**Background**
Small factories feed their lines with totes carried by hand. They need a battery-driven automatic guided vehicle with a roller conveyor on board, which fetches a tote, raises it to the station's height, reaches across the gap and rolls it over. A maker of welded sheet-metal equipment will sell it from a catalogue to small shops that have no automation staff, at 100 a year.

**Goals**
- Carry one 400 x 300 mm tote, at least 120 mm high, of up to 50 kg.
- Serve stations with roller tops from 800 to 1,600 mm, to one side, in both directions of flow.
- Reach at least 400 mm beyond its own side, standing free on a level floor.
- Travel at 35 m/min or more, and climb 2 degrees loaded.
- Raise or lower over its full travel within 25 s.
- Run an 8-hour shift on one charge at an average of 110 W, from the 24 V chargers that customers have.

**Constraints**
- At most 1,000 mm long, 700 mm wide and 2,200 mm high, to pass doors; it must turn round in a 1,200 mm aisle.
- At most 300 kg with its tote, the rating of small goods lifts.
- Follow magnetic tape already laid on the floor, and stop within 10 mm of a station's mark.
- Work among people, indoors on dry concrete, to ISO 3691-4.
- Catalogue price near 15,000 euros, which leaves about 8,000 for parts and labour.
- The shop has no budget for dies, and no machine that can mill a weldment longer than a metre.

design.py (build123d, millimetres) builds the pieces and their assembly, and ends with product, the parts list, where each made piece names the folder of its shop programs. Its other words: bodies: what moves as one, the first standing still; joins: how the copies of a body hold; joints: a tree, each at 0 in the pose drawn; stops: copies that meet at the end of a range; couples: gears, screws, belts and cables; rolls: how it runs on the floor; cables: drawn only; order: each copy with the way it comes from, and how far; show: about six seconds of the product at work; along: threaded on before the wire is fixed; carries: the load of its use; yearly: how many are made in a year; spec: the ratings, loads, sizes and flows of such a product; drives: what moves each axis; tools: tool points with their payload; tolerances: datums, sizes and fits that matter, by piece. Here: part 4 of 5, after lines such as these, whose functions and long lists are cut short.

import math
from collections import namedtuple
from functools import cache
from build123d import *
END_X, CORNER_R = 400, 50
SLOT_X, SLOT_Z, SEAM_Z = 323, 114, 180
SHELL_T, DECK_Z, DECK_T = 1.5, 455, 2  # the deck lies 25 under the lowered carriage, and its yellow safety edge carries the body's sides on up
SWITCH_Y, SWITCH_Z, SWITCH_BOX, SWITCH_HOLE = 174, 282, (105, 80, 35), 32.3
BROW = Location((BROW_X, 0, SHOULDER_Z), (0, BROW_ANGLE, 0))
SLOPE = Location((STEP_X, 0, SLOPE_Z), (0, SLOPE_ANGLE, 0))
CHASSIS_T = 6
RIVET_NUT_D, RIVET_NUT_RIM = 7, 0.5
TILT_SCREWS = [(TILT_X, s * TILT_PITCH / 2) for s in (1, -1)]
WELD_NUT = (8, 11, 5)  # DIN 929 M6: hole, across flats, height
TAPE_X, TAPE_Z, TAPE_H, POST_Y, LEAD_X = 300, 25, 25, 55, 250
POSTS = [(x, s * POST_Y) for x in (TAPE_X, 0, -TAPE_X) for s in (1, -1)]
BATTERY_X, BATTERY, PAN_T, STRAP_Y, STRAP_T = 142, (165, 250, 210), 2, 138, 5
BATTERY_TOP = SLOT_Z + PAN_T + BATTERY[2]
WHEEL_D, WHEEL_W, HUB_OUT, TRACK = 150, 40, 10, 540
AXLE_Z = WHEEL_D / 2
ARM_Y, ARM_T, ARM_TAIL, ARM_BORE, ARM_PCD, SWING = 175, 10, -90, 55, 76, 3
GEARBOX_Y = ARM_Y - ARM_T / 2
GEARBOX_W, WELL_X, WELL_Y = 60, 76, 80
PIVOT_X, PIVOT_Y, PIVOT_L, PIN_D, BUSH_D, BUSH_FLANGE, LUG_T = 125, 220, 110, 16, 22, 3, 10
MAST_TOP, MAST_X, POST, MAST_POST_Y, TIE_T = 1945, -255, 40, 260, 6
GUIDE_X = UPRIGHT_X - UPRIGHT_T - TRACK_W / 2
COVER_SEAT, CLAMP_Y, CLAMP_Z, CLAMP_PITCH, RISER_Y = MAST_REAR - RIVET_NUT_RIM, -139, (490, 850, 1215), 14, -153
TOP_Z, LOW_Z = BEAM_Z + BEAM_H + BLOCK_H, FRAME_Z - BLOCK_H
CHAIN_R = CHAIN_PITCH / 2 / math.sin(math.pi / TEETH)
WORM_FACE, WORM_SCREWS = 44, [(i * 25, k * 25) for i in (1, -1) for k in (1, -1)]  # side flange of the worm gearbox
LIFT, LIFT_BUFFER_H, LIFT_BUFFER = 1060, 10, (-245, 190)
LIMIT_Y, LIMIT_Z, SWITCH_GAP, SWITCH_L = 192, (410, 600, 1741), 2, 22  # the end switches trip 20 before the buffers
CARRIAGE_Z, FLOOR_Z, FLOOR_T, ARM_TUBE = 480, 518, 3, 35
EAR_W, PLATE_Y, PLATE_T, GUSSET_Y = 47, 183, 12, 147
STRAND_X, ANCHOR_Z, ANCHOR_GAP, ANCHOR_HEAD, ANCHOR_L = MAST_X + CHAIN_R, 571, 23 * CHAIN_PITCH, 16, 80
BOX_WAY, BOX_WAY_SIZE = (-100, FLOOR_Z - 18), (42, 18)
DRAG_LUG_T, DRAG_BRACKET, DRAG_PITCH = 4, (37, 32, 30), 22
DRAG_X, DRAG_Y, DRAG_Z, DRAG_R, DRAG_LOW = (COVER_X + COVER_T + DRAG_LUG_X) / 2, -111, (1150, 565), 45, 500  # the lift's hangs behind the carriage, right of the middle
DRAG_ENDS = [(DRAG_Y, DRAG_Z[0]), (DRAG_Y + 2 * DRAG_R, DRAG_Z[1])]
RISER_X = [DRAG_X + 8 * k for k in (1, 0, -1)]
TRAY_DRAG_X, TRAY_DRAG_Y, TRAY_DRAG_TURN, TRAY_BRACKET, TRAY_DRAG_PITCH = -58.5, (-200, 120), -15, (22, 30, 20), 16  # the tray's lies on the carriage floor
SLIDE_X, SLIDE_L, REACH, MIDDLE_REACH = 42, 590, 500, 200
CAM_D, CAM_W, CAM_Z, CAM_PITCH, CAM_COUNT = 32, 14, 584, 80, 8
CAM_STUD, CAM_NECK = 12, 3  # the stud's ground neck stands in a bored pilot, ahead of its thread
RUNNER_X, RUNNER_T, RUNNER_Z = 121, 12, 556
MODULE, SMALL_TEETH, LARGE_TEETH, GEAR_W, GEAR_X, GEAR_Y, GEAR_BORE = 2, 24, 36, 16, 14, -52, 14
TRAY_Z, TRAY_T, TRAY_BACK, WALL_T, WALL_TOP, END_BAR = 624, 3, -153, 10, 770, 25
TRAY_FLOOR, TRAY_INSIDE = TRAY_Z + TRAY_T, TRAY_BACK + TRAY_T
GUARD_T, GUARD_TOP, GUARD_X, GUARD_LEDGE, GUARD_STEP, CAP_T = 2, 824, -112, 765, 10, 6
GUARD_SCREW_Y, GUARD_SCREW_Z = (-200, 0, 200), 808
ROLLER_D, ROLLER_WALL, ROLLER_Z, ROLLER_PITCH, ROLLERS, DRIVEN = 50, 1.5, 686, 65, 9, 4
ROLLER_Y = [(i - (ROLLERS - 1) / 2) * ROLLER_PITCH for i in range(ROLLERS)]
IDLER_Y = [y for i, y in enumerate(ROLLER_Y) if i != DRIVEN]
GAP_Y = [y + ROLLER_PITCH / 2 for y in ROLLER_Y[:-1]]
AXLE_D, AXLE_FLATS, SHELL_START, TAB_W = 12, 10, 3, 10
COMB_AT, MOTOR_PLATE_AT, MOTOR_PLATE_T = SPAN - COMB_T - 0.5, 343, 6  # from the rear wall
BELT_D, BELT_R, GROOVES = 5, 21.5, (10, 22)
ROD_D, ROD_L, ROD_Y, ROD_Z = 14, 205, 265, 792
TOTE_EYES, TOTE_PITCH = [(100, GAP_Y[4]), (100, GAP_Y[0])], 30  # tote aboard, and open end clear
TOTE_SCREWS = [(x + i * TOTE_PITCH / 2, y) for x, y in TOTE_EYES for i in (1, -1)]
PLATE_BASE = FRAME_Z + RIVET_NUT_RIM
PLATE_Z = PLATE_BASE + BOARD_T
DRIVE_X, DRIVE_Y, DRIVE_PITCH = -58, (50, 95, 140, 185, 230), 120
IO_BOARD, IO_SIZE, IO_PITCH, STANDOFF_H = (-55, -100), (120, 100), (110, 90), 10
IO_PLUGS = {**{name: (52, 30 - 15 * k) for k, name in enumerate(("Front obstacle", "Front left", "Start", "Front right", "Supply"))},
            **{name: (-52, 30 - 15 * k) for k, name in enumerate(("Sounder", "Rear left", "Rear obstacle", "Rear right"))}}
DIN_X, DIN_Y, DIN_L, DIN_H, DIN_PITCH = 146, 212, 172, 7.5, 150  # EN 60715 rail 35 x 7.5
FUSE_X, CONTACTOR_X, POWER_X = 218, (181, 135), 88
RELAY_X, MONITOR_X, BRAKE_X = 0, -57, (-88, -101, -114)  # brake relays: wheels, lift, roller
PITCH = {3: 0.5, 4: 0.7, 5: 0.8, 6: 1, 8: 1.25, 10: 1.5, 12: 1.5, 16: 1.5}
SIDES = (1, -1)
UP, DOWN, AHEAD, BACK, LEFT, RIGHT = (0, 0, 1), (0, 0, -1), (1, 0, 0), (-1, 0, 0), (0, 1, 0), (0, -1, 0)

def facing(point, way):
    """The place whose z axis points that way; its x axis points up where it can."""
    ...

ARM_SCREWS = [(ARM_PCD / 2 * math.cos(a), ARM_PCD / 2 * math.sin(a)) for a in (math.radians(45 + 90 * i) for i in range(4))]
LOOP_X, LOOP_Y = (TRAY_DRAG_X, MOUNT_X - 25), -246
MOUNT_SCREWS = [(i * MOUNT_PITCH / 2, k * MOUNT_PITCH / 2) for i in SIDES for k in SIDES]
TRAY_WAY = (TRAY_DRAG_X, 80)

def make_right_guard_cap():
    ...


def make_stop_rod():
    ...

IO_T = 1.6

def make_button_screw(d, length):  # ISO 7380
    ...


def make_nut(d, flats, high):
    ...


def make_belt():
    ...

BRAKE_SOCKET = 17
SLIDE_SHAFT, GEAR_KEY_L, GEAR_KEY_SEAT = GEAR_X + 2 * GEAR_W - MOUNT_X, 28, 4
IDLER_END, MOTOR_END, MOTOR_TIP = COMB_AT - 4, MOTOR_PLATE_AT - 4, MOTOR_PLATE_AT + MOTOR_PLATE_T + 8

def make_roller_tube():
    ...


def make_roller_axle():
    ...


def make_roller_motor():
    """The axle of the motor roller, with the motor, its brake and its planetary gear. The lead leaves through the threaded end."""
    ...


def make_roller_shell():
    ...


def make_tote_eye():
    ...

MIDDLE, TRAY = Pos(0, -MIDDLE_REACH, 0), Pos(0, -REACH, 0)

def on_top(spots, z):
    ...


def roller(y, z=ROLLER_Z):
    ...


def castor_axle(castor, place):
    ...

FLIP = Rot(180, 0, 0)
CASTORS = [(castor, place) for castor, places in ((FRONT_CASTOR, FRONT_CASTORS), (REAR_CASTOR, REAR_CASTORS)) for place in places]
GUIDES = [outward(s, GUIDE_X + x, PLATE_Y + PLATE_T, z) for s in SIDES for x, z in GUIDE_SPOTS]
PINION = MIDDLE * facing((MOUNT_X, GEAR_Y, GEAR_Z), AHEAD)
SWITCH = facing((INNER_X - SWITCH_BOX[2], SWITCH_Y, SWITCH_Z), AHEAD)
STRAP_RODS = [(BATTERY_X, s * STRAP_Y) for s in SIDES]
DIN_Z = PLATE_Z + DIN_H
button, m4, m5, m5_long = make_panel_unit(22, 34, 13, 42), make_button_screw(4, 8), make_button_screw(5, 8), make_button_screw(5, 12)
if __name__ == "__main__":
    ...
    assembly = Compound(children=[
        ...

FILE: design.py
        TRAY * Pos(GUARD_X, CAP_T - SLIDE_L / 2, TRAY_Z) * make_right_guard_cap(),  # Right guard cap-1
        *[TRAY * facing((TRAY_BACK - GUARD_T, y, GUARD_SCREW_Z), BACK) * m4 for y in GUARD_SCREW_Y],  # Guard screw, thread lock
        roller(ROD_Y, ROD_Z) * make_stop_rod(),  # Stop rod-1
        *[TRAY * place * make_tote_eye() for place in on_top(TOTE_EYES, TRAY_FLOOR)],  # Tote sensor
        *[TRAY * place * make_button_screw(4, 12) for place in on_top(TOTE_SCREWS, TRAY_FLOOR + 5)],  # Tote sensor screw, nylon patch
        *[roller(y) * make_roller_axle() for y in IDLER_Y],  # Roller axle
        *[roller(y) * make_roller_tube() for y in IDLER_Y],  # Roller tube
        roller(ROLLER_Y[DRIVEN]) * make_roller_motor(),  # Roller motor-1
        roller(ROLLER_Y[DRIVEN]) * make_roller_shell(),  # Motor roller shell-1
        roller(ROLLER_Y[DRIVEN]) * Pos(0, 0, MOTOR_PLATE_AT + MOTOR_PLATE_T) * make_nut(12, 18, 6),  # Roller nut, thread lock-1
        *[place * Pos(0, 0, -TRAY_T) * FLIP * make_button_screw(8, 16) for place in [roller(y) for y in ROLLER_Y] + [roller(ROD_Y, ROD_Z)]],  # Axle screw, thread lock
        *[roller(y) * Pos(0, 0, SHELL_START + GROOVES[i % 2]) * make_belt() for i, y in enumerate(GAP_Y)],  # Roller belt
    ])


# The product

def c(name, first=1, last=None):
    """The names of a piece's copies, from first to last."""
    return [f"{name}-{i}" for i in range(first, (last or first) + 1)]


def share(name, k, each=1):
    """The copies that belong to the k-th of several like groups."""
    return c(name, k * each + 1, (k + 1) * each)


def made(material, finish, *names):
    return {name: {"folder": name.lower().replace(" ", "_"), "material": material, "finish": finish} for name in names}


def standard(size, *names, **more):
    return {name: {"bought": size, **more} for name in names}


def unit(what, finish, grams, threads=(), material="plastic"):
    return {"bought": what, "finish": finish, "material": material, "grams": grams, "threads": list(threads)}


def thread(male, d, start, end, pitch=None):
    return {"male": male, "d": d, "pitch": pitch or PITCH[d], "from": list(start), "to": list(end)}


def panel_thread(d, pitch):
    return [thread(True, d, (0, 0, 0), (0, 0, -14), pitch)]


def nut_thread(d, pitch, high):
    return [thread(False, d, (0, 0, 0), (0, 0, high), pitch)]


def joined(how, first, others):
    return [[first, other, how] for other in others]


def paired(how, firsts, seconds):
    return [[a, b, how] for a, b in zip(firsts, seconds)]


def put(copies, way=UP, travel=40):
    return {"put": copies, "from": list(way), "travel": travel}


def hinge(name, on, at, axis, **more):
    return {"name": name, "type": "hinge", "on": on, "moves": name, "at": list(at), "axis": list(axis), **more}


def slide(name, on, moves, at, axis, reach):
    return {"name": name, "type": "slide", "on": on, "moves": moves, "at": list(at), "axis": list(axis), "range": list(reach)}


YELLOW, BLACK, DARK = "#dbe316 paint", "#1c1c1e paint", "#1c1c1e plastic"
MILD, SHEET, C45, BAR, ALLOY = "mild steel S235", "steel DC01", "steel C45", "aluminium 6061-T6", "aluminium 5052-H32"
WHEEL_MOTOR = "brushless servo gearmotor 17 N m, 24 V 200 W 3000 rpm, sealed right-angle gearbox 30:1, safety encoder, power-off brake 0.3 N m with latching hand release"
LIFT_MOTOR = "brushless servo gearmotor 60 N m, 24 V 400 W 3000 rpm, sealed worm gearbox size 50 100:1 with hand shaft, absolute safety encoder, power-off brake 1.3 N m with latching hand release"
SLIDE_MOTOR = "brushless gearmotor 24 V 60 W 3000 rpm, sealed self-locking worm gearbox 100:1 with hand shaft, Hall encoder"
ROLLER_MOTOR = "motor roller 50 mm with two belt grooves, brushless 24 V 40 W, planetary gear 20:1, Hall encoder, power-off brake 0.15 N m (3 N m at the tube)"
IDLER = "conveyor roller 50 x 1.5, stainless tube, two belt grooves, sealed bearings, axle 12 with M8 thread and flats"
CASTOR, SMALL_CASTOR = "swivel castor, polyurethane wheel 75 x 32 on ball bearings, 150 kg", "swivel castor, polyurethane wheel 65 x 28 on ball bearings, 120 kg"
GUIDE_ROLLER = "combined roller 52.5 mm with adjustable side roller, weld-in stub 30 mm"
CAM_FOLLOWER = "sealed cam follower 32 x 14 with hexagon socket, short stud M12 x 1.5 x 12 with a ground neck 12 h7 x 3"
OBSTACLE, TOUCHSCREEN = "infrared obstacle sensor 24 V 3 W, 3 m, four switched sets of a slowing field and a two-channel stopping field", "touchscreen 4.3 inch 24 V 5 W, RS-485"
START_BUTTON, STOP_BUTTON = "push button 22 mm, lit, 24 V", "emergency stop button 22 mm, latching, two contacts 24 V 6 A"
MAIN_SWITCH, GAUGE = "push-pull battery main switch 48 V 100 A", "battery gauge 24 V, snap-in"
HANDS = list(enumerate(zip(("left", "right"), SIDES)))
IDLERS = [i for i in range(ROLLERS) if i != DRIVEN]

pieces = {
    **made(MILD, YELLOW, "Chassis plate", "Frame leg", "Left frame tube", "Right frame tube", "Cross tube", "Mast table", "Pivot lug", "Castor seat", "Torque lug",
           "Skirt lug", "Deck bearer", "Deck ledge", "Mast post", "Crossmember", "Top tie", "Mast cleat"),
    **made(SHEET, YELLOW, "Skirt", "End skirt", "Left sill", "Right sill", "Slot wall", "Battery tray", "Shell", "Left console top", "Right console top", "Console cheek", "Screen slope",
           "Step wall", "Switch box", "Rear panel"),
    **made(MILD, BLACK, "Pivot tube", "Castor pad", "Mast foot", "Carriage shelf", "Box wall", "Gusset", "Roller plate", "Carriage arm",
           "Carriage floor", "Front plate", "Cross plate", "Motor mount", "Stop lug", "Stop post", "Stop block", "Drag chain lug"),
    **made(SHEET, BLACK, "Gear guard"),
    **made("structural steel S355", BLACK, "Left upright", "Right upright", "Swing arm"),
    **made(MILD, "zinc steel", "Battery strap", "Bearing spacer"),
    **made(SHEET, "zinc steel", "Screen clamp"),
    **made("galvanised steel DX51D", "zinc steel", "Electrical plate"),
    **made(C45, "zinc steel", "Wheel axle", "Pivot pin", "Lower shaft", "Top shaft"),
    **made(C45, "blackened steel", "Small gear", "Large gear", "Fixed rack", "Tray rack"),
    **made("acetal (POM)", "#c8c8c4 plastic", "Bracket glide", "Runner glide"),
    **made("stainless steel 303", "stainless steel", "Stop rod"),
    **made(BAR, "aluminium", "Wheel housing", "Bearing block", "Ribbed bracket", "Slide rail"),
    **made("aluminium 6063-T6", "aluminium", "Bumper carrier", "Sensor post", "Rack guard"),
    **made(BAR, YELLOW, "Front wall", "Runner", "End bar"),
    **made(ALLOY, YELLOW, "Tray floor", "Roller comb", "Motor roller plate", "Belt guard", "Left guard cap", "Right guard cap", "Mast cover"),
    **made(ALLOY, BLACK, "Front deck", "Rear deck", "Screen plate"),
    **made("FR4", "green", "IO board"),
    **made(MILD, BLACK, "Arm gusset"),
    **standard("ISO7380 M3x6", "Board screw, thread lock"),
    **standard("ISO7380 M4x8", "Unit screw, thread lock", "Screen screw, thread lock", "Guard screw, thread lock", "Clamp screw, thread lock", "Drag chain screw, thread lock"),
    **standard("ISO7380 M4x12", "Tote sensor screw, nylon patch", "Tilt sensor screw, nylon patch", "Lug screw, thread lock"),
    **standard("ISO4762 M4x12", "Obstacle sensor screw, nylon patch"),
    **standard("ISO4762 M4x25", "Splitter screw, nylon patch"),
    **standard("ISO7380 M5x8", "Plate screw, thread lock", "Panel screw, thread lock", "Deck screw, thread lock", "Cover screw, thread lock", "Shell screw, thread lock", "Skirt screw, thread lock",
               finish="blackened steel"),
    **standard("ISO7380 M5x12", "Rail screw, thread lock", "Motor screw, thread lock", "Gear screw, thread lock", "Wall screw, thread lock", "Rack screw, thread lock", "Stop screw, thread lock"),
    **standard("ISO4762 M5x80", "Sensor screw, nylon patch"),
    **standard("ISO4762 M6x10", "Bumper screw, thread lock"),
    **standard("ISO7380 M5x16", "Cleat screw, thread lock"),
    **standard("ISO7380 M6x16", "Bracket screw, thread lock", "Runner screw, thread lock"),
    **standard("ISO4762 M6x20", "Top block screw, thread lock"),
    **standard("ISO4762 M6x25", "Lower block screw, thread lock"),
    **standard("ISO4762 M6x30", "Housing screw, thread lock"),
    **standard("ISO4762 M8x12", "Castor screw, thread lock", "Gearbox screw, thread lock"),
    **standard("ISO4762 M8x16", "End screw, thread lock"),
    **standard("ISO4762 M8x25", "Torque arm screw, thread lock"),
    **standard("ISO7380 M8x16", "Axle screw, thread lock"),
    **standard("ISO4762 M10x20", "Foot bolt, thread lock"),
    **standard("ROD M6x235", "Strap rod, thread lock"),
    **standard("ISO7040 M6", "Strap nut"),
    **standard("ISO4032 M8", "Anchor nut"),
    **standard("ISO4035 M12x1", "Switch nut", "Roller nut, thread lock"),
    **standard("CLINCH M4", "Small clinch nut"),
    **standard("CLINCH M5", "Clinch nut"),
    **standard("STANDOFF M3x10", "Board standoff"),
    **standard("DIN6799 12", "Pivot clip"),
    **standard("BEARING 6204", "Wheel bearing outer", "Wheel bearing inner"),
    **standard("BEARING 6004", "Lift bearing outer", "Lift bearing inner"),
    "Buffer weld nut": unit("weld nut DIN 929 M6", "steel", 3, [thread(False, 6, (0, 0, -0.8), (0, 0, WELD_NUT[2]))], "steel"),
    "Rivet nut": unit("knurled rivet nut M5, small head", "zinc steel", 1.5, [thread(False, 5, (0, 0, RIVET_NUT_RIM), (0, 0, -10))], "steel"),
    "Chassis grommet": unit("rubber grommet, hole 20, panel 6", "black rubber", 2, material="rubber"),
    "Slot grommet": unit("rubber grommet, hole 20, panel 2", "black rubber", 1, material="rubber"),
    "Floor grommet": unit("rubber grommet, hole 25, panel 3", "black rubber", 2, material="rubber"),
    "Oval grommet": unit("rubber strain relief grommet for three cables of 5 mm, hole 42 x 18, panel 3", "black rubber", 8, material="rubber"),
    "Cable bush": unit("rubber cable bush, hole 10", "black rubber", 1, material="rubber"),
    "Cable clamp": unit("strain relief cable clamp for three cables of 5 mm, brass inserts M4", DARK, 25, [thread(False, 4, (0, 0, i * CLAMP_PITCH / 2), (10, 0, i * CLAMP_PITCH / 2)) for i in SIDES]),
    "Lift drag chain bracket": unit("end bracket of drag chain 32 x 15, radius 45, 780 long, with strain relief and brass inserts M4", DARK, 25,
                                    [thread(False, 4, (0, i * DRAG_PITCH / 2, DRAG_BRACKET[2] / 2), (12, i * DRAG_PITCH / 2, DRAG_BRACKET[2] / 2)) for i in SIDES]),
    "Tray drag chain bracket": unit("end bracket of drag chain 22 x 14, radius 43, 570 long, with strain relief and brass inserts M4", DARK, 15,
                                    [thread(False, 4, (0, i * TRAY_DRAG_PITCH / 2, 0), (0, i * TRAY_DRAG_PITCH / 2, 6)) for i in SIDES]),
    "End washer": unit("washer 8.4 x 28 x 3, DIN 440", "zinc steel", 13, material="steel"),
    **{name: unit("washer 5.3 x 22 x 2", "zinc steel", 6, material="steel") for name in ("Gear washer", "Cleat washer")},
    "Foot shim": unit("pack of slotted shims 35 x 30, slot 11, leaves of 0.05 to 1", "stainless steel", 6, material="stainless steel"),
    "Cleat shim": unit("pack of slotted shims 50 x 50, slot 11, leaves of 0.1 to 2", "stainless steel", 32, material="stainless steel"),
    "Foot pin": unit("spring pin ISO 8752 8 x 20", "blackened steel", 5, material="spring steel"),
    "Slide pin": unit("spring pin ISO 8752 4 x 12", "blackened steel", 1, material="spring steel"),
    "Axle ring": unit("retaining ring DIN 471, 20 x 1.2", "blackened steel", 1.3, material="spring steel"),
    "Retaining ring": unit("retaining ring DIN 471, 25 x 1.2", "blackened steel", 2, material="spring steel"),
    "Axle key": unit("parallel key DIN 6885 A 6 x 6 x 32", "steel", 9, material="steel"),
    "Sprocket key": unit("parallel key DIN 6885 A 6 x 6 x 20", "steel", 5, material="steel"),
    "Gear key": unit("parallel key DIN 6885 A 5 x 5 x 28", "steel", 5, material="steel"),
    "Gearbox key": unit("parallel key DIN 6885 A 8 x 7 x 70", "steel", 30, material="steel"),
    "Pivot bush": unit("flanged oil-filled bronze bush 16 x 22 x 20", "bronze", 30, material="bronze"),
    "Front castor plate": unit(SMALL_CASTOR, "zinc steel", 250, material="steel"),
    "Front castor fork": unit(SMALL_CASTOR, "zinc steel", 230, material="steel"),
    "Front castor wheel": unit(SMALL_CASTOR, "#b8402a plastic", 130, material="polyurethane"),
    "Castor plate": unit(CASTOR, "zinc steel", 300, material="steel"),
    "Castor fork": unit(CASTOR, "zinc steel", 270, material="steel"),
    "Castor wheel": unit(CASTOR, "#b8402a plastic", 200, material="polyurethane"),
    "Drive wheel": unit("drive wheel 150 x 40, polyurethane tyre on an offset aluminium hub, bore 20 with keyway", "#66686e plastic", 1050, material="polyurethane"),
    "Wheel motor": unit(WHEEL_MOTOR, "dark grey paint", 2700, [thread(False, 6, (x, y, 0), (x, y, -15)) for x, y in ARM_SCREWS], "aluminium"),
    "Wheel motor output": unit(WHEEL_MOTOR, "steel", 500, material="steel"),
    "Lift motor": unit(LIFT_MOTOR, "dark grey paint", 4500, [thread(False, 8, (x, WORM_FACE, z), (x, WORM_FACE - 12, z)) for x, z in WORM_SCREWS], "aluminium"),
    "Lift motor output": unit(LIFT_MOTOR, "steel", 1000, material="steel"),
    "Torque arm": unit("torque arm with rubber bush for a size 50 worm gearbox", "zinc steel", 300, material="steel"),
    "Slide motor": unit(SLIDE_MOTOR, "dark grey paint", 1200, [thread(False, 5, (0, y, z), (-9, y, z)) for y, z in MOUNT_SCREWS], "aluminium"),
    "Slide motor output": unit(SLIDE_MOTOR, "steel", 170, [thread(False, 5, (0, 0, SLIDE_SHAFT - 0.5), (0, 0, SLIDE_SHAFT - 14))], "steel"),
    "Roller axle": unit(IDLER, "zinc steel", 400, nut_thread(8, 1.25, 16), "steel"),
    "Roller tube": unit(IDLER, "stainless steel", 720, material="stainless steel"),
    "Roller motor": unit(ROLLER_MOTOR, "steel", 1250, nut_thread(8, 1.25, 16) + [thread(True, 12, (0, 0, MOTOR_PLATE_AT), (0, 0, MOTOR_TIP), 1)], "steel"),
    "Motor roller shell": unit(ROLLER_MOTOR, "stainless steel", 700, material="stainless steel"),
    "Roller belt": unit("endless round belt 5 x 240, polyurethane", "#d9622b plastic", 6, material="rubber"),
    "Sprocket": unit("sprocket 08B-1, 15 teeth, hardened, bore 20 with keyway", "blackened steel", 340, material="steel"),
    "Lift chain": unit("roller chain 08B-1, 12.7 mm pitch, 18 kN, with two connecting links", "blackened steel", 2120, material="steel"),
    "Chain anchor": unit("chain anchor bolt M8 x 80 for 08B-1, class 8.8", "zinc steel", 40, [thread(True, 8, (0, 0, ANCHOR_HEAD), (0, 0, ANCHOR_HEAD + ANCHOR_L))], "steel"),
    "Guide roller stud": unit(GUIDE_ROLLER, "steel", 230, material="steel"),
    "Guide roller": unit(GUIDE_ROLLER, "steel", 180, material="steel"),
    "Cam follower": unit(CAM_FOLLOWER, "zinc steel", 90, [thread(True, CAM_STUD, (0, 0, -CAM_NECK), (0, 0, -RUNNER_T))], "steel"),
    "Tray cam follower": unit(CAM_FOLLOWER, YELLOW, 90, [thread(True, CAM_STUD, (0, 0, -CAM_NECK), (0, 0, -RUNNER_T))], "steel"),
    "Rubber buffer": unit("rubber buffer 20 x 30 with steel stud M6 x 8", "black rubber", 18, [thread(True, 6, (0, 0, 0), (0, 0, -8))], "rubber"),
    "Lift buffer": unit("buffer 20 x 10, polyurethane 90 Shore A, with steel stud M6 x 8", "black rubber", 9, [thread(True, 6, (0, 0, 0), (0, 0, -8))], "rubber"),
    "Contact strip": unit("self-adhesive safety edge 15 x 22, hollow yellow TPE, two channels, 24 V, 3 to switch and 10 of overtravel, made to shape", "#dbe316 rubber", 400, material="rubber"),
    "Bumper edge": unit("safety edge 30 x 35 x 600, hollow EPDM, two-channel contact strip", "black rubber", 380, material="rubber"),
    "Limit switch": unit("short inductive limit switch M12 x 1 x 22, 24 V PNP, 4 mm", "blackened steel", 18, [thread(True, 12, (0, 0, -1), (0, 0, -SWITCH_L), 1)], "brass"),
    "Tape sensor": unit("magnetic tape guide sensor 24 V 1 W, 16 points", DARK, 250),
    "RFID reader": unit("RFID card reader 24 V 1 W", DARK, 250),
    "Obstacle sensor": unit(OBSTACLE, "#9a9ca4 plastic", 200, [thread(False, 4, (0, s * 25, 0), (0, s * 25, 9)) for s in SIDES]),
    "Obstacle sensor window": unit(OBSTACLE, DARK, 20),
    "Corner sensor": unit("photoelectric sensor M18 x 1, 24 V 0.5 W", "#2b2230 plastic", 30, panel_thread(18, 1)),
    "Corner sensor nut": unit("sensor nut M18 x 1", DARK, 2, nut_thread(18, 1, 4)),
    "Tote sensor": unit("diffuse photoelectric sensor 24 V 0.5 W", DARK, 15),
    "Tilt sensor": unit("safety tilt sensor 24 V 1 W, two channels, 0.1 degree", DARK, 70),
    "Sensor splitter": unit("sensor splitter box, six M8 sockets to one cable", DARK, 65),
    "Battery": unit("lithium iron phosphate battery 24 V 40 Ah with protection board, thermistor and carrying handles", "#27508f plastic", 9500),
    "Servo drive": unit("servo drive 24 V 25 A, 60 A peak, with two-channel STO and encoder output, RS-485", "dark grey paint", 380, material="aluminium"),
    "Brushless drive": unit("brushless drive 24 V 5 A, 10 A peak, with two-channel STO, RS-485", "dark grey paint", 200, material="aluminium"),
    "Vehicle controller": unit("vehicle controller 24 V 6 W, RS-485 and Ethernet", "aluminium", 450, material="aluminium"),
    "DIN rail": unit("DIN rail 35 x 7.5 x 172", "zinc steel", 55, material="steel"),
    "Main fuse": unit("three-way fuse holder with fuses of 50 A, 25 A and 5 A, DIN rail clip", "#e6e6e0 plastic", 110),
    "Contactor": unit("DC contactor 24 V 80 A, DIN rail clip", "#55585e plastic", 380),
    "Power terminals": unit("power terminal block 80 A with branch fuses, DIN rail clip", "#8b8f96 plastic", 160),
    "Signal terminals": unit("signal terminal block with fuses, DIN rail clip", "#8b8f96 plastic", 140),
    "Safety relay": unit("configurable safety relay 24 V 6 W, PL e, with extension: 36 inputs and 12 safe outputs, RS-485, DIN rail clip", "#e8c21a plastic", 360),
    "Speed monitor": unit("safe speed and direction monitor for three encoders, 24 V 4 W, plugs into the safety relay's side, DIN rail clip", "#e8c21a plastic", 220),
    "Brake relay": unit("safety coupling relay 24 V 1 W, two force-guided contacts 6 A in series, DIN rail clip", "#e8c21a plastic", 80),
    "Converter": unit("isolated converter 24 V to 24 V 60 W, DIN rail clip", "#55585e plastic", 220),
    "Radio": unit("Wi-Fi client 24 V 3 W with outside antenna, DIN rail clip", "#2f6b4f plastic", 150),
    "Touchscreen": unit(TOUCHSCREEN, "white plastic", 230, [thread(False, 4, (0, s * 18, -25.5), (0, s * 18, -16)) for s in SIDES]),
    "Touchscreen glass": unit(TOUCHSCREEN, "#1f6fe8 plastic", 15, material="glass"),
    "Start button": unit(START_BUTTON, DARK, 35, panel_thread(22, 1)),
    "Start button cap": unit(START_BUTTON, "#12d42a plastic", 2),
    "Stop button": unit(STOP_BUTTON, DARK, 45, panel_thread(22, 1)),
    "Stop button cap": unit(STOP_BUTTON, "#d81414 plastic", 2),
    "Key switch": unit("key switch 22 mm, spring return, two contacts 24 V", DARK, 60, panel_thread(22, 1)),
    "Sounder": unit("flashing sounder 22 mm, 24 V 1 W", "#e8861a plastic", 25, panel_thread(22, 1)),
    "Antenna": unit("Wi-Fi puck antenna, 22 mm panel mount", DARK, 40, panel_thread(22, 1)),
    "Panel nut": unit("ring nut M22 x 1", DARK, 2, nut_thread(22, 1, 5)),
    "Main switch": unit(MAIN_SWITCH, DARK, 120, panel_thread(32, 1.5)),
    "Main switch handle": unit(MAIN_SWITCH, "#d81414 plastic", 25),
    "Charge socket": unit("keyed charge socket 24 V 20 A with cap", DARK, 70, panel_thread(32, 1.5)),
    "Large panel nut": unit("ring nut M32 x 1.5", DARK, 4, nut_thread(32, 1.5, 6)),
    "Battery gauge": unit(GAUGE, "#6fae5c plastic", 45),
    "Battery gauge glass": unit(GAUGE, "#15240f plastic", 2, material="glass"),
}
pieces["Chassis plate"]["threads"] = [thread(False, d, (*spot, 0), (*spot, CHASSIS_T)) for d, spots in ((6, STRAP_RODS), (5, POSTS), (4, TILT_SCREWS)) for spot in spots]

ROLLER_FACE, ROLLER_AXLES = ([f"{idler}-{IDLERS.index(i) + 1}" if i != DRIVEN else f"{driven}-1" for i in range(ROLLERS)]
                             for idler, driven in (("Roller tube", "Motor roller shell"), ("Roller axle", "Roller motor")))
CASTOR_PLATES, CASTOR_FORKS, CASTOR_WHEELS = (c(f"Front castor {part}", 1, 2) + c(f"Castor {part}", 1, 2) for part in ("plate", "fork", "wheel"))
bodies = {
    "frame": [],
    **{f"{hand} swing arm": share("Swing arm", k) + share("Pivot tube", k) + share("Castor pad", k) + share("Pivot bush", k, 2) + share("Wheel housing", k) + share("Wheel bearing outer", k, 2)
       + share("Wheel motor", k) + share("Housing screw, thread lock", k, 4) + share("Front castor plate", k) + share("Castor screw, thread lock", k, 4) for k, (hand, s) in HANDS},
    **{f"{hand} wheel": share("Drive wheel", k) + share("Wheel axle", k) + share("Axle key", k, 2) + share("Axle ring", k) + share("Wheel bearing inner", k, 2) + share("Bearing spacer", k)
       + share("Wheel motor output", k) + share("End washer", k) + share("End screw, thread lock", k) for k, (hand, s) in HANDS},
    **{f"castor swivel {k + 1}": [fork] for k, fork in enumerate(CASTOR_FORKS)},
    **{f"castor wheel {k + 1}": [wheel] for k, wheel in enumerate(CASTOR_WHEELS)},
    **{name: own + share("Sprocket", k, 2) + share("Sprocket key", k, 2) + share("Lift bearing inner", k, 2) + share("End washer", k + 1, 2) + share("End screw, thread lock", k + 1, 2)
       for k, (name, own) in enumerate((("lower shaft", ["Lower shaft-1", "Gearbox key-1", "Lift motor output-1", *c("Retaining ring", 1, 2)]), ("top shaft", ["Top shaft-1"])))},
    "carriage": c("Carriage shelf", 1, 2) + ["Box wall-1", "Carriage floor-1", "Front plate-1", "Fixed rack-1"] + c("Gusset", 1, 2) + c("Arm gusset", 1, 2) + c("Roller plate", 1, 2) + c("Carriage arm", 1, 2)
    + c("Guide roller stud", 1, 4) + c("Chain anchor", 1, 4) + c("Anchor nut", 1, 8) + c("Ribbed bracket", 1, 2) + c("Cam follower", 1, 16)
    + c("Bracket screw, thread lock", 1, 8) + c("Bracket glide", 1, 8) + c("Slide pin", 1, 4) + c("Rack screw, thread lock", 1, 3) + c("Stop block", 1, 2) + c("Stop screw, thread lock", 1, 4)
    + c("Rubber buffer", 1, 2) + c("Limit switch", 7, 9) + c("Switch nut", 7, 12) + ["Sensor splitter-1", "Oval grommet-1"] + c("Splitter screw, nylon patch", 1, 2) + c("Small clinch nut", 19, 20)
    + c("Floor grommet", 1, 2) + ["Drag chain lug-1", "Lift drag chain bracket-2", "Tray drag chain bracket-1"] + c("Lug screw, thread lock", 1, 2) + c("Drag chain screw, thread lock", 1, 2),
    **{f"guide roller {k + 1}": share("Guide roller", k) for k in range(4)},
    "middle stage": ["Cross plate-1", "Motor mount-1", "Stop lug-1", "Stop post-1", "Gear guard-1", "Slide motor-1"] + c("Slide rail", 1, 2) + c("Rail screw, thread lock", 1, 6) + c("Slide pin", 5, 8)
    + c("Motor screw, thread lock", 1, 4),
    "slide gears": ["Slide motor output-1", "Gear key-1", "Small gear-1", "Large gear-1", "Gear washer-1", "Gear screw, thread lock-1"],
    "tray": ["Tray floor-1", "Front wall-1", "Tray rack-1", "Rack guard-1", "Belt guard-1", "Left guard cap-1", "Right guard cap-1", "Stop rod-1", "Roller motor-1", "Roller nut, thread lock-1", "Roller comb-1", "Motor roller plate-1"]
    + c("End bar", 1, 2) + c("Wall screw, thread lock", 1, 4) + c("Runner", 1, 2) + c("Tray cam follower", 1, 16) + c("Runner screw, thread lock", 1, 8) + c("Runner glide", 1, 4) + c("Slide pin", 9, 12)
    + c("Rack screw, thread lock", 4, 8) + c("Guard screw, thread lock", 1, 3) + c("Tote sensor", 1, 2) + c("Tote sensor screw, nylon patch", 1, 4) + c("Roller axle", 1, 8) + c("Axle screw, thread lock", 1, 10)
    + c("Roller belt", 1, 8) + c("Small clinch nut", 21, 27) + c("Stop block", 3, 4) + c("Rubber buffer", 3, 4) + c("Stop screw, thread lock", 5, 8)
    + ["Floor grommet-3", "Tray drag chain bracket-2"] + c("Drag chain screw, thread lock", 3, 4),
    **{f"roller {i + 1}": [tube] for i, tube in enumerate(ROLLER_FACE)},
}

# Welds are MIG fillets on plate and tube, and TIG seams, ground flush, on the shell, the console and the aluminium.
CONSOLE_TOPS, FRAME_TUBES, SILLS = ([f"{hand} {name}-1" for hand in ("Left", "Right")] for name in ("console top", "frame tube", "sill"))
joins = [
    *joined("weld", "Chassis plate-1", c("End skirt", 1, 2) + c("Skirt lug", 1, 4) + SILLS + c("Slot wall", 1, 2) + c("Frame leg", 1, 6) + c("Pivot lug", 1, 4) + c("Castor seat", 1, 2) + ["Battery tray-1"]),
    *joined("weld", "Crossmember-1", c("Buffer weld nut", 1, 2)),
    *[join for k in range(2) for join in joined("weld", f"End skirt-{k + 1}", share("Skirt lug", k, 2)) + joined("weld", SILLS[k], share("Frame leg", k, 3))],
    ["Cross tube-2", "Torque lug-1", "weld"],
    *[join for k, tube in enumerate(FRAME_TUBES) for join in joined("weld", tube, share("Frame leg", k, 3) + c("Cross tube", 1, 2))],
    *joined("weld", "Mast table-1", FRAME_TUBES + c("Cross tube", 1, 2) + ["Deck bearer-1"]),
    *paired("weld", c("Swing arm", 1, 2) * 2, c("Pivot tube", 1, 2) + c("Castor pad", 1, 2)),
    *joined("weld", "Shell-1", CONSOLE_TOPS + ["Step wall-1", "Screen slope-1", "Switch box-1", "Deck ledge-1"]),
    *paired("weld", c("Console cheek", 1, 2) * 2, CONSOLE_TOPS + ["Screen slope-1"] * 2),
    *joined("weld", "Step wall-1", CONSOLE_TOPS + ["Screen slope-1"]),
    *paired("weld", ["Left upright-1", "Right upright-1"], c("Mast foot", 1, 2)),
    *[join for k in range(2) for join in joined("weld", f"Mast post-{k + 1}", ["Crossmember-1", "Top tie-1"] + share("Mast cleat", k, 3))],
    *[join for shelf in c("Carriage shelf", 1, 2) for join in joined("weld", shelf, ["Box wall-1", "Drag chain lug-1"] + c("Gusset", 1, 2) + c("Arm gusset", 1, 2) + c("Roller plate", 1, 2))],
    *[join for k in range(2) for join in joined("weld", f"Roller plate-{k + 1}", share("Guide roller stud", k, 2))],
    *joined("weld", "Box wall-1", c("Gusset", 1, 2) + c("Arm gusset", 1, 2) + c("Carriage arm", 1, 2) + ["Carriage floor-1"]),
    *[join for plate in ("Carriage floor-1", "Front plate-1") for join in joined("weld", plate, c("Carriage arm", 1, 2))],
    ["Carriage floor-1", "Front plate-1", "weld"],
    *joined("weld", "Cross plate-1", ["Motor mount-1", "Stop lug-1", "Stop post-1", "Gear guard-1"]),
    *joined("weld", "Tray floor-1", c("End bar", 1, 2) + ["Roller comb-1", "Motor roller plate-1"]),
    *joined("weld", "Belt guard-1", ["Left guard cap-1", "Right guard cap-1"]),
    *[join for k in range(2) for seat, rings in (("Pivot tube", "Pivot bush"), ("Wheel housing", "Wheel bearing outer"), ("Wheel axle", "Wheel bearing inner"))
      for join in joined("press", f"{seat}-{k + 1}", share(rings, k, 2))],
    *paired("press", c("Bearing block", 1, 4), c("Lift bearing outer", 1, 4)),
    *paired("press", ["Lower shaft-1"] * 2 + ["Top shaft-1"] * 2, c("Lift bearing inner", 1, 4)),
    *[join for k in range(2) for seat, inserts in (("Mast foot", share("Foot pin", k, 2)), ("Ribbed bracket", share("Slide pin", k, 2) + share("Bracket glide", k, 4)),
                                                   ("Slide rail", share("Slide pin", k + 2, 2)), ("Runner", share("Slide pin", k + 4, 2) + share("Runner glide", k, 2)))
      for join in joined("press", f"{seat}-{k + 1}", inserts)],
    ["Front deck-1", "Contact strip-1", "glue"],
    *paired("press", c("Bumper carrier", 1, 2), c("Bumper edge", 1, 2)),  # the rubber foot is drawn into its slot with soap, and grips as it dries
    *joined("press", "Shell-1", c("Clinch nut", 1, 4)),
    *joined("press", "Deck ledge-1", c("Clinch nut", 5, 14)),
    *joined("press", "Electrical plate-1", c("Board standoff", 1, 4) + c("Small clinch nut", 1, 18)),
    *joined("press", "Carriage floor-1", c("Small clinch nut", 19, 20)),
    *joined("press", "Tray floor-1", c("Small clinch nut", 21, 27)),
    *paired("crimp", [FRAME_TUBES[k % 2] for k in range(6)] + [tube for tube in FRAME_TUBES for _ in range(3)] + [f"Mast post-{k // 4 + 1}" for k in range(8)], c("Rivet nut", 1, 20)),
    *paired("press", c("Bumper carrier", 1, 2), c("Cable bush", 1, 2)),
    *joined("snap", "DIN rail-1", ["Main fuse-1", "Power terminals-1"] + c("Contactor", 1, 2)),
    *joined("snap", "DIN rail-2", ["Converter-1", "Radio-1", "Signal terminals-1"]),
    *joined("snap", "DIN rail-3", ["Safety relay-1", "Speed monitor-1"] + c("Brake relay", 1, 3)),
    ["Shell-1", "Battery gauge-1", "snap"],
    *joined("snap", "Lower shaft-1", c("Retaining ring", 1, 2)),
    *paired("snap", c("Wheel axle", 1, 2), c("Axle ring", 1, 2)),
    *paired("snap", c("Pivot pin", 1, 2), c("Pivot clip", 1, 2)),
]

joints = [
    # A swing arm rocks only where the floor is uneven.
    *[hinge(f"{hand} swing arm", "frame", (PIVOT_X, s * PIVOT_Y, AXLE_Z), LEFT, range=[-SWING, SWING]) for k, (hand, s) in HANDS],
    *[hinge(f"{hand} wheel", f"{hand} swing arm", (0, s * TRACK / 2, AXLE_Z), LEFT) for k, (hand, s) in HANDS],
    *[hinge(f"castor swivel {k + 1}", on, (place * Pos(0, 0, -13)).position, UP) for k, ((_, place), on) in enumerate(zip(CASTORS, ("left swing arm", "right swing arm", "frame", "frame")))],
    *[hinge(f"castor wheel {k + 1}", f"castor swivel {k + 1}", castor_axle(*castor).position, LEFT) for k, castor in enumerate(CASTORS)],
    slide("lift", "frame", "carriage", (GUIDE_X, 0, ANCHOR_Z), UP, (0, LIFT)),
    hinge("lower shaft", "frame", (MAST_X, 0, LOW_Z), LEFT),
    hinge("top shaft", "frame", (MAST_X, 0, TOP_Z), LEFT),
    *[hinge(f"guide roller {k + 1}", "carriage", (place * Pos(0, 0, 13)).position, LEFT) for k, place in enumerate(GUIDES)],
    slide("slide", "carriage", "middle stage", (SLIDE_X, -MIDDLE_REACH, CAM_Z), LEFT, (0, MIDDLE_REACH)),
    hinge("slide gears", "middle stage", PINION.position, AHEAD),
    slide("tray slide", "middle stage", "tray", (SLIDE_X, -REACH, CAM_Z), LEFT, (0, REACH - MIDDLE_REACH)),
    *[hinge(f"roller {i + 1}", "tray", (SLIDE_X, y - REACH, ROLLER_Z), AHEAD) for i, y in enumerate(ROLLER_Y)],
]

couples = [
    # The carriage hangs in the chains' front runs. The nuts of its upper anchors level it and share the load between the chains; those of the lower ones
    # draw each chain to 400 N, so that no slack gathers under the driving sprockets. They take up 45 mm, and two links can then come out.
    {"follows": "lower shaft", "drive": "lift", "ratio": -math.degrees(1 / CHAIN_R), "cable": True},
    *[{"follows": "top shaft", "drive": "lower shaft", "between": [f"Sprocket-{k + 2}", f"Sprocket-{k}"], "belt": f"Lift chain-{k}"} for k in (1, 2)],
    {"follows": "slide gears", "drive": "slide", "ratio": -math.degrees(2 / (MODULE * SMALL_TEETH)), "between": ["Small gear-1", "Fixed rack-1"]},
    {"follows": "tray slide", "drive": "slide gears", "ratio": -math.radians(MODULE * LARGE_TEETH / 2), "between": ["Tray rack-1", "Large gear-1"]},
    *[{"follows": f"roller {i + 1}", "drive": f"roller {k + 1}", "between": [ROLLER_FACE[i], ROLLER_FACE[k]], "belt": f"Roller belt-{min(i, k) + 1}"}
      for i, k in [(i, i + 1) for i in reversed(range(DRIVEN))] + [(i, i - 1) for i in range(DRIVEN + 1, ROLLERS)]],
]


def drive_unit(k, s):
    out, inward = (0, s, 0), (0, -s, 0)
    (outer_a, outer_b), (inner_a, inner_b) = share("Wheel bearing outer", k, 2), share("Wheel bearing inner", k, 2)
    return [
        {"group": f"drive unit {k + 1}", "steps": [
            put(share("Swing arm", k)), put(share("Pivot tube", k), out, 80), put(share("Castor pad", k), out),
            *[put([bush], way) for bush, way in zip(share("Pivot bush", k, 2), (LEFT, RIGHT))],
            put(share("Wheel housing", k), out), put([outer_b, inner_b], out), put(share("Wheel axle", k), out, 140), put(share("Bearing spacer", k), inward, 120), put([outer_a, inner_a], inward, 85),
            put(share("Axle ring", k), inward, 70), put(share("Axle key", k, 2)), put(share("Wheel motor", k) + share("Wheel motor output", k), inward, 80),
            put(share("Housing screw, thread lock", k, 4), out), put(share("Drive wheel", k), out, 50), put(share("End washer", k), out), put(share("End screw, thread lock", k), out)]},
        put([f"@drive unit {k + 1}"], DOWN, 280), put(share("Pivot pin", k), inward, 145), put(share("Pivot clip", k), DOWN),
    ]


def shaft_ends(k):
    """Bearing blocks and sprockets, on both ends of the lower (0) or the top (1) shaft."""
    steps = []
    for n, way in zip((2 * k, 2 * k + 1), (LEFT, RIGHT)):
        steps += [put(share("Bearing block", n), way, 60), put(share("Lift bearing outer", n) + share("Lift bearing inner", n), way, 50),
                  put(share("Sprocket key", n), (DOWN, UP)[k]), put(share("Sprocket", n), way), put(share("End washer", n + 2), way), put(share("End screw, thread lock", n + 2), way)]
    return steps


def end_stop(k, way):
    """A stop block with its buffer: two on the carriage for the middle stage, and two under the tray."""
    return [{"group": f"end stop {k + 1}", "steps": [put(share("Stop block", k)), put(share("Rubber buffer", k), (LEFT, RIGHT)[k % 2])]}, put([f"@end stop {k + 1}"], way, 110)]


ON_BROW, UNDER_BROW, ON_SLOPE, UNDER_SLOPE = (tuple(Plane(face).z_dir * s) for face in (BROW, SLOPE) for s in SIDES)
BOTH_ENDS, BOTH_SIDES = list(enumerate((AHEAD, BACK))), list(enumerate((LEFT, RIGHT)))
order = [
    put(["Chassis plate-1"]), put(c("Pivot lug", 1, 4) + c("Castor seat", 1, 2) + c("Skirt lug", 1, 4), DOWN), put(c("Frame leg", 1, 6) + ["Battery tray-1"]), put(SILLS, UP, 220), put(FRAME_TUBES),
    put(c("Cross tube", 1, 2)), put(["Torque lug-1"], DOWN), put(["Mast table-1"]), put(["Deck bearer-1"]), *[put([f"{name}-{k + 1}"], way, 80) for k, way in BOTH_ENDS for name in ("Slot wall", "End skirt")],
    *[step for k, way in BOTH_ENDS for step in (put(share("Bumper carrier", k), way), put(share("Bumper screw, thread lock", k, 4), BOTH_ENDS[1 - k][1], 20), put(share("Bumper edge", k), LEFT, 610))],
    put(c("Rivet nut", 1, 6) + c("Chassis grommet", 1, 3)), *[put(share("Rivet nut", k + 2, 3), way) for k, way in BOTH_SIDES],
    *[step for k, way in BOTH_ENDS for step in (put(share("Slot grommet", k), way, 90), put(share("Cable bush", k), BOTH_ENDS[1 - k][1]))],
    *[step for k, (hand, s) in HANDS for step in drive_unit(k, s)],
    *[put(list(castor), DOWN, 110) for castor in zip(CASTOR_PLATES, CASTOR_FORKS, CASTOR_WHEELS)], put(c("Castor screw, thread lock", 1, 16), DOWN, 20),
    *[step for k, way in BOTH_ENDS for step in (put(share("Obstacle sensor", k) + share("Obstacle sensor window", k), way, 70), put(share("Corner sensor", k, 2), way),
                                                {"put": share("Corner sensor nut", k, 2), "path": [[-24 * way[0], 0, 0], [0, 0, 80], [150 * way[0], 0, 0]]})],
    put(c("Obstacle sensor screw, nylon patch", 1, 4), DOWN), put(c("Sensor post", 1, 6), DOWN, 90), put(c("Tape sensor", 1, 2) + ["RFID reader-1"], DOWN), put(c("Sensor screw, nylon patch", 1, 6), DOWN, 90),
    put(["Tilt sensor-1"]), put(c("Tilt sensor screw, nylon patch", 1, 2)),
    {"group": "lift drive", "steps": [put(["Lower shaft-1"]), put(["Gearbox key-1"], DOWN), put(["Lift motor-1", "Lift motor output-1"], LEFT, 240),
                                      *[put(share("Retaining ring", k), way, 150) for k, way in BOTH_SIDES], put(["Torque arm-1"], LEFT, 160), put(c("Gearbox screw, thread lock", 1, 4), LEFT), *shaft_ends(0)]},
    {"put": ["@lift drive"], "path": [[0, 0, -32], [-420, 0, 0]]}, put(c("Lower block screw, thread lock", 1, 4)), put(["Torque arm screw, thread lock-1"], RIGHT),
    put(["Battery-1"], UP, 260), put(c("Strap rod, thread lock", 1, 2), UP, 260), put(["Battery strap-1"]), put(c("Strap nut", 1, 2)),
    {"group": "electrics", "steps": [
        put(["Electrical plate-1"]), put(c("Board standoff", 1, 4) + c("Small clinch nut", 1, 18), DOWN),
        put(c("Servo drive", 1, 3) + c("Brushless drive", 1, 2) + c("DIN rail", 1, 3) + ["Vehicle controller-1", "IO board-1"]),
        put(c("Unit screw, thread lock", 1, 18) + c("Board screw, thread lock", 1, 4), UP, 90),
        put(["Main fuse-1", "Power terminals-1", "Safety relay-1", "Speed monitor-1", "Converter-1", "Radio-1", "Signal terminals-1"] + c("Contactor", 1, 2) + c("Brake relay", 1, 3))]},
    put(["@electrics"]), put(c("Plate screw, thread lock", 1, 6)),
    {"group": "shell", "steps": [
        put(["Shell-1"]), put(["Switch box-1"], BACK), put(["Step wall-1"], UP, 80), put(["Screen slope-1"], UP, 130), put(c("Console cheek", 1, 2), UP, 130), put(CONSOLE_TOPS, UP, 60),
        put(["Deck ledge-1"]), put(c("Clinch nut", 1, 4), AHEAD), put(c("Clinch nut", 5, 14), DOWN),
        put(["Screen plate-1"], ON_SLOPE), put(["Touchscreen-1", "Touchscreen glass-1"], ON_SLOPE), put(["Screen clamp-1"], UNDER_SLOPE), put(c("Screen screw, thread lock", 1, 2), UNDER_SLOPE),
        put(["Start button-1", "Start button cap-1"], ON_BROW, 50), put(["Stop button-1", "Stop button cap-1"], ON_BROW, 50), put(c("Panel nut", 1, 2), UNDER_BROW, 45),
        put(["Main switch-1", "Main switch handle-1"], AHEAD, 90), put(["Large panel nut-1"], BACK, 50), put(["Battery gauge-1", "Battery gauge glass-1"], AHEAD)]},
    put(["@shell"], UP, 300), *[put(share("Shell screw, thread lock", k, 3), way) for k, way in BOTH_SIDES],
    put(c("Foot shim", 1, 8), UP, 110),
    *[step for k, (hand, s) in HANDS for step in (
        {"group": f"{hand} upright", "steps": [put([f"{hand.title()} upright-1"]), put(share("Mast foot", k), DOWN), put(share("Lift buffer", k))]}, put([f"@{hand} upright"], UP, 120))],
    put(c("Foot bolt, thread lock", 1, 8), UP, 110), put(c("Foot pin", 1, 4), UP, 110), put(c("Limit switch", 1, 6), BACK), put(c("Switch nut", 1, 6), BACK),
    {"group": "front deck", "steps": [put(["Front deck-1"]), put(["Contact strip-1"])]}, {"put": ["@front deck"], "path": [[0, 0, 10], [100, 0, 0]]}, put(["Rear deck-1"], UP, 1500), put(c("Deck screw, thread lock", 1, 10)),
    {"group": "carriage", "steps": [
        put(["Carriage shelf-1"]), put(["Box wall-1"]), put(c("Gusset", 1, 2) + c("Arm gusset", 1, 2), BACK, 100), put(["Carriage shelf-2"]), put(["Drag chain lug-1"], BACK), put(c("Carriage arm", 1, 2), AHEAD),
        put(["Carriage floor-1"], AHEAD), put(["Front plate-1"], AHEAD),
        *[step for k, way in BOTH_SIDES for step in (
            {"group": f"guide {k + 1}", "steps": [put(share("Roller plate", k)), *[put(share("Guide roller stud", n) + share("Guide roller", n), way, 20) for n in (2 * k, 2 * k + 1)]]},
            put([f"@guide {k + 1}"], BACK, 60))],
        put(c("Small clinch nut", 19, 20) + c("Floor grommet", 1, 2)), put(["Oval grommet-1"], AHEAD),
        put(c("Limit switch", 7, 9), DOWN), put(c("Switch nut", 7, 9)), put(c("Switch nut", 10, 12), DOWN),
        *[step for k, way in enumerate((DOWN, DOWN, UP, UP)) for step in (
            {"group": f"anchor {k + 1}", "steps": [put(share("Chain anchor", k)), put(share("Anchor nut", k), UP if way == DOWN else DOWN, 70)]}, put([f"@anchor {k + 1}"], way, 70))],
        put(c("Anchor nut", 5, 6), UP, 50), put(c("Anchor nut", 7, 8), DOWN, 60), put(["Lift drag chain bracket-2"], BACK), put(c("Lug screw, thread lock", 1, 2), AHEAD, 110),
        put(["Tray drag chain bracket-1"]), put(c("Drag chain screw, thread lock", 1, 2), DOWN),
        put(c("Ribbed bracket", 1, 2), UP, 170), put(c("Bracket screw, thread lock", 1, 8) + c("Slide pin", 1, 4), DOWN),
        *[put(share("Cam follower", k, 8) + share("Bracket glide", k, 4), BOTH_ENDS[1 - k][1]) for k in range(2)],
        put(["Fixed rack-1"]), put(c("Rack screw, thread lock", 1, 3), DOWN), put(["Sensor splitter-1"], DOWN), put(c("Splitter screw, nylon patch", 1, 2), DOWN),
        {"group": "middle stage", "steps": [
            put(["Cross plate-1"]), put(["Motor mount-1", "Stop post-1"]), put(["Stop lug-1"], DOWN), put(["Gear guard-1"], UP, 110), {"put": ["Slide motor-1", "Slide motor output-1"], "path": [[-43, 0, 0], [0, 0, 60]]},
            put(c("Motor screw, thread lock", 1, 4), AHEAD, 20), put(["Gear key-1"]), put(c("Slide rail", 1, 2)), put(c("Rail screw, thread lock", 1, 6) + c("Slide pin", 5, 8), DOWN)]},
        put(["@middle stage"], RIGHT, 420),
        *[{"put": [name], "path": [[way, 0, 0], [0, 0, 100]]} for name, way in (("Small gear-1", 34), ("Large gear-1", 18), ("Gear washer-1", 5), ("Gear screw, thread lock-1", 13))],
        *end_stop(0, RIGHT), *end_stop(1, UP), put(c("Stop screw, thread lock", 1, 4), DOWN, 50)]},
    put(["@carriage"], UP, 1550),
    {"group": "mast frame", "steps": [
        put(["Crossmember-1"]), *[{"put": share("Buffer weld nut", k), "path": [[0, 0, 5], [0, 70 * s, 0]]} for k, s in enumerate(SIDES)],
        *[put(share("Mast post", k), way) for k, way in BOTH_SIDES], put(["Top tie-1"]), put(c("Mast cleat", 1, 6) + c("Rivet nut", 13, 20), BACK)]},
    put(["@mast frame"], BACK, 180), put(c("Cleat shim", 1, 6), UP, 55), put(c("Cleat washer", 1, 12), BACK), put(c("Cleat screw, thread lock", 1, 12), BACK), put(c("Lift buffer", 3, 4), DOWN),
    {"group": "top shaft", "steps": [put(["Top shaft-1"]), *shaft_ends(1)]}, put(["@top shaft"], BACK, 90), put(c("Top block screw, thread lock", 1, 4), DOWN, 70),
    {"put": c("Lift chain", 1, 2), "in_place": "threaded"},
    {"group": "mast cover", "steps": [put(["Mast cover-1"]), put(c("Cable clamp", 1, 3) + ["Lift drag chain bracket-1"], AHEAD), put(c("Clamp screw, thread lock", 1, 8), BACK)]},
    put(["@mast cover"], BACK, 60), put(c("Cover screw, thread lock", 1, 8), BACK),
    {"group": "guard", "steps": [put(["Belt guard-1"]), put(["Left guard cap-1"], LEFT), put(["Right guard cap-1"], RIGHT)]},
    {"group": "tray", "steps": [
        put(["Tray floor-1"]), put(c("End bar", 1, 2)), put(["Roller comb-1", "Motor roller plate-1"]), put(c("Small clinch nut", 21, 24), DOWN), put(c("Small clinch nut", 25, 27), AHEAD), put(["Floor grommet-3"]),
        put(c("Runner", 1, 2), DOWN), put(c("Runner screw, thread lock", 1, 8) + c("Slide pin", 9, 12)), *[put(share("Tray cam follower", k, 8) + share("Runner glide", k, 2), way) for k, way in BOTH_ENDS],
        put(["Tray drag chain bracket-2"], DOWN), put(c("Drag chain screw, thread lock", 3, 4)), *end_stop(2, DOWN), put(c("Stop screw, thread lock", 5, 6)),
        put(c("Tote sensor", 1, 2)), put(c("Tote sensor screw, nylon patch", 1, 4)),
        *[{"put": [axle, tube], "path": [[0, 0, 60], [8, 0, 0], [0, 0, 110]]} for axle, tube in zip(ROLLER_AXLES, ROLLER_FACE)],
        {"put": c("Roller belt", 1, 8), "in_place": "threaded"},  # each belt is stretched by a tenth over its two rollers as they drop in
        {"put": ["Roller nut, thread lock-1"], "path": [[10, 0, 0], [0, 0, 60]]}, put(c("Axle screw, thread lock", 1, 9), BACK), put(["Front wall-1"], AHEAD), put(c("Wall screw, thread lock", 1, 4), DOWN),
        put(["@guard"], UP, 210), put(c("Guard screw, thread lock", 1, 3), BACK), put(["Stop rod-1"], AHEAD), put(["Axle screw, thread lock-10"], BACK)]},
    put(["@tray"], RIGHT, 520), {"put": ["Tray rack-1"], "path": [[-17, 0, 0], [0, -600, 0]]}, put(c("Rack screw, thread lock", 4, 6), UP, 100),
    put(["Rack guard-1"], RIGHT, 600), put(c("Rack screw, thread lock", 7, 8), UP, 100),
    *end_stop(3, LEFT), put(c("Stop screw, thread lock", 7, 8), UP, 100),
    {"group": "rear panel", "steps": [
        put(["Rear panel-1"]), put(["Stop button-2", "Stop button cap-2"], BACK, 50), put(["Sounder-1", "Antenna-1", "Key switch-1", "Charge socket-1"], BACK, 50),
        put(c("Panel nut", 3, 6) + ["Large panel nut-2"], AHEAD, 50)]},
    put(["@rear panel"], BACK, 60), put(c("Panel screw, thread lock", 1, 4), BACK),
    *[put(share("Skirt", k), way, 160) for k, way in BOTH_SIDES], *[put(share("Skirt screw, thread lock", k, 4), way) for k, way in BOTH_ENDS],
]

# Supply rails
#   Battery, 24 V, 50 A:     battery > 50 A fuse > main switch > two contactors in series > power terminals. The 25 A way of the fuse holder feeds the charge socket.
#   Drives, 24 V, 45 A peak: power terminals > three servo drives (4 mm2), two brushless drives (1 mm2) and three brake relays (0.5 mm2). It is dead when either contactor drops.
#   Logic, 24 V, 2.5 A:      main switch > first contactor's input > 5 A fuse > converter and gauge; converter > signal terminals > controller, IO board, safety relay, radio, screen, tape sensors, reader.
# What drives or reads each part, and its cable
#   Right wheel, lift, left wheel: servo drives 1, 2, 3; an orange cable for the phases (11, 21, 11 A rated), a green one for the encoder, and a green one on from the drive to the speed monitor.
#   Slide motor, motor roller:     brushless drives 1, 2; one black cable each for phases (6 and 4 A peak), Hall encoder and the roller's brake, through the drag chains.
#   Brakes of wheels, lift, roller: brake relays 1, 2, 3, brown cables. No drive feeds a brake, so an open relay closes it whatever a running motor puts back on the rail.
#   Into the safety relay, two channels each, yellow cables: stop buttons, bumper edges, the safety edge under the carriage, stopping fields, key switch, tilt sensor, the lift's bottom, low and top
#     switches (one of each on either upright), and, through the splitter, the two tray-in switches. The tray-out switch and the tote sensors come the same way, and go on to the controller by the bus.
#   Out of it, yellow cables: both contactor coils and the three brake relays, each with its mirror contact read back; STO of each of the five drives; the choice of field to each obstacle sensor.
#     Its reset and bus cores share its supply cable to the signal terminals.
#   Start button, sounder, slowing fields, corner sensors: IO board, grey cables. No safety function rests on this board or on the controller.
#   Tape sensors, reader, screen, IO board, drives: RS-485 from the controller, violet cables. Radio: Ethernet. Gauge: the converter's input. There is no fan.
# What the safety relay does
#   Emergency stop, by a stop button, an edge, or a speed over its limit: contactors, STO and brake relays all open, until the start button is pressed. The loaded vehicle stands
#     after 270 from full speed, and after 360 down a slope of 2 degrees, on which the brakes hold 2.7 times its pull. The roller's brake holds the tote with 120 N.
#   Protective stop, by a stopping field: only the wheels ramp down, in 345, and then get STO and brakes; they start again by themselves 2 s after the field is clear. The speed monitor chooses
#     the fields: 450 beyond the leading bumper at full speed, 60 at the 0.15 m/s of stations and slowing fields, 60 at both ends on the spot, and none behind or at rest.
#   Wheels and lift keep STO and brakes unless both switches report the tray in; slide and rollers keep STO unless wheels and lift stand still.
#   Above the low switches the wheels are held to 0.15 m/s; below them the lift comes down at 20 mm/s, and runs on by 2; on its end switches it may only move away.
#   The tilt sensor stops slide and rollers when the body leans 0.7 degrees; with 50 kg on the last roller, at the top, it balances at 2.
#   Held over, the key switch bridges edges, fields and tilt sensor, but no stop button, so that the vehicle creeps back, the carriage rises or the tray comes in.
# With the tray out at the top and the castors trailing inward, it takes 130 N at the rollers to lift a wheel with the tote on the middle of the tray, and 60 N with it on the last roller.
# The rollers' current limit is 50 N. The slide moves only with the tray's open end clear, and backs off at 60 N, which is 150 N at the rails' ends.
# Inside the body the cables are tied into looms; the ties and the cables' plugs aren't drawn

def X(x):
    return x, None, None


def Y(y):
    return None, y, None


def Z(z):
    return None, None, z


def cable(d, colour, *way):
    """Straight runs, bent round each corner at 3.5 d. A corner keeps the coordinates that it leaves out; a name moves on to that body, and a number is the radius of the next two corners."""
    corners, body, last, radii = [], "frame", None, []
    for item in way:
        if isinstance(item, str):
            body = item
        elif isinstance(item, tuple):
            last = [last[i] if value is None else value for i, value in enumerate(item)]
            corners.append((body, Vector(last), radii.pop() if radii else 3.5 * d))
        else:
            radii = [item, item]
    runs = [(b[1] - a[1]).normalized() for a, b in zip(corners, corners[1:])]
    through = [(*corners[0][:2], runs[0])]
    for (body, corner, radius), before, after in zip(corners[1:], runs, runs[1:] + runs[-1:]):
        lead = radius * math.tan(math.radians(before.get_angle(after)) / 2)
        for point, heading in ((corner - before * lead, before), (corner + after * lead, after)):
            if (point - through[-1][1]).length > 0.5:
                through.append((body, point, heading))
    return {"d": d, "finish": f"{colour} rubber", "through": [[body, [round(v, 2) for v in point], [round(v, 4) for v in heading]] for body, point, heading in through]}


def into(place, deep, aside=0):
    """The last two corners of a cable that ends on the back of a panel unit."""
    return [tuple((place * Pos(0, aside, -z)).position) for z in (deep + 28, deep)]


def plug(k, row, aside=0):
    """On the k-th drive: motor and encoder in row 0, supply and encoder output in row 1, bus and STO in row 2."""
    return PLUG_X, DRIVE_Y[k] + aside, ROW_Z[row]


def board_plug(name):
    return IO_BOARD[0] + IO_PLUGS[name][0], IO_BOARD[1] + IO_PLUGS[name][1], PLATE_BASE + STANDOFF_H + IO_T + 7


def relay(x, z, side=1):
    """A terminal of the safety relay, on its inner (1) or outer (-1) face; the upper rows stand back."""
    return RELAY_X + x, side * (40 if z < UNIT_TOP - 22 else 23) - DIN_Y, z


def lift_switch(y, z, k):
    """Behind an upright, and up to the k-th of its switches."""
    s = math.copysign(1, y)
    return Y(s * (266 + 8 * k)), X(LIMIT_BACK - 14), *([Y(s * (214 + 7 * k)), Z(z)] if k else []), Y(y), X(LIMIT_BACK)


def lift_loop(k):
    """The k-th cable up the mast's cover, down through the hanging drag chain, and on into the carriage."""
    return (Y(RISER_Y), X(RISER_X[k]), Z(CLAMP_Z[-1] + 50), Y(DRAG_Y), *LIFT_TURN, Z(630 + 8 * k), Y(-65), X(-215), (None, BOX_WAY[0] + 10 * (k - 1), 560), Z(UNDER_FLOOR))


def tray_loop(x):
    """Up through the carriage's floor, round the lying drag chain, and to the hole in the tray's floor."""
    return X(TRAY_DRAG_X + x), (None, -150, UNDER_FLOOR - 16), Y(LOOP_Y - 4), Z(ON_FLOOR), *TRAY_TURN, Y(TRAY_WAY[1] - REACH)


PLUG_X, INNER, OUTER, UNIT_TOP = DRIVE_X + DRIVE_PITCH / 2 - 6, DIN_Y - 40, DIN_Y + 40, DIN_Z + 72
ROW_Z = [PLATE_Z + 22 + 20 * row for row in range(3)]
TERMINAL_X, TERMINAL_Y = (BATTERY_X + 50, BATTERY_X - 50), 90
WHEEL_PLUG_Y, WHEEL_PLUG_Z, LIFT_PLUG_X = GEARBOX_Y - GEARBOX_W / 2 - 1, AXLE_Z + 195, MAST_X + 242
SOCKET_BACK = 40 - END_X - SHELL_T
SWITCH_BACK, EYE_BACK, FLOOR_PLUG_Z = SWITCH.position.X + SHELL_T - 45, SLOT_X - 22, TAPE_Z + 13
UNDER_FLOOR, ON_FLOOR, UNDER_TRAY = BOX_WAY[1], FLOOR_Z + TRAY_BRACKET[2] / 2, TRAY_Z - TRAY_BRACKET[2] / 2
LIFT_TURN = DRAG_R, Z(DRAG_LOW), Y(DRAG_ENDS[1][0]), "carriage"
TRAY_TURN = "middle stage", (UNDER_TRAY - ON_FLOOR) / 2, Y(TRAY_DRAG_TURN), Z(UNDER_TRAY), "tray"
LIMIT_BACK, SLIDE_LOOP_R = GUIDE_X - EAR_W / 2 - SWITCH_GAP - SWITCH_L, 38
BRAKE_PLUG_Y = WHEEL_PLUG_Y + BRAKE_SOCKET
RED, BLUE, ORANGE, GREEN, VIOLET, AMBER, BROWN = "#b8201a", "#1d3f9a", "#e07818", "#2c8a3c", "#6a3a9a", "#e0c020", "#6b4423"

cables = [
    # Battery rail
    cable(8, RED, (TERMINAL_X[0], TERMINAL_Y, BATTERY_TOP + 14), Z(384), (FUSE_X, 135, None), Y(INNER)),
    cable(8, RED, (FUSE_X, OUTER, 382), Y(282), X(290), Z(330), (None, SWITCH_Y + 10, SWITCH_Z), X(SWITCH_BACK)),
    cable(8, RED, (SWITCH_BACK, SWITCH_Y - 10, SWITCH_Z), X(264), Z(396), Y(282), X(CONTACTOR_X[0]), Y(OUTER)),
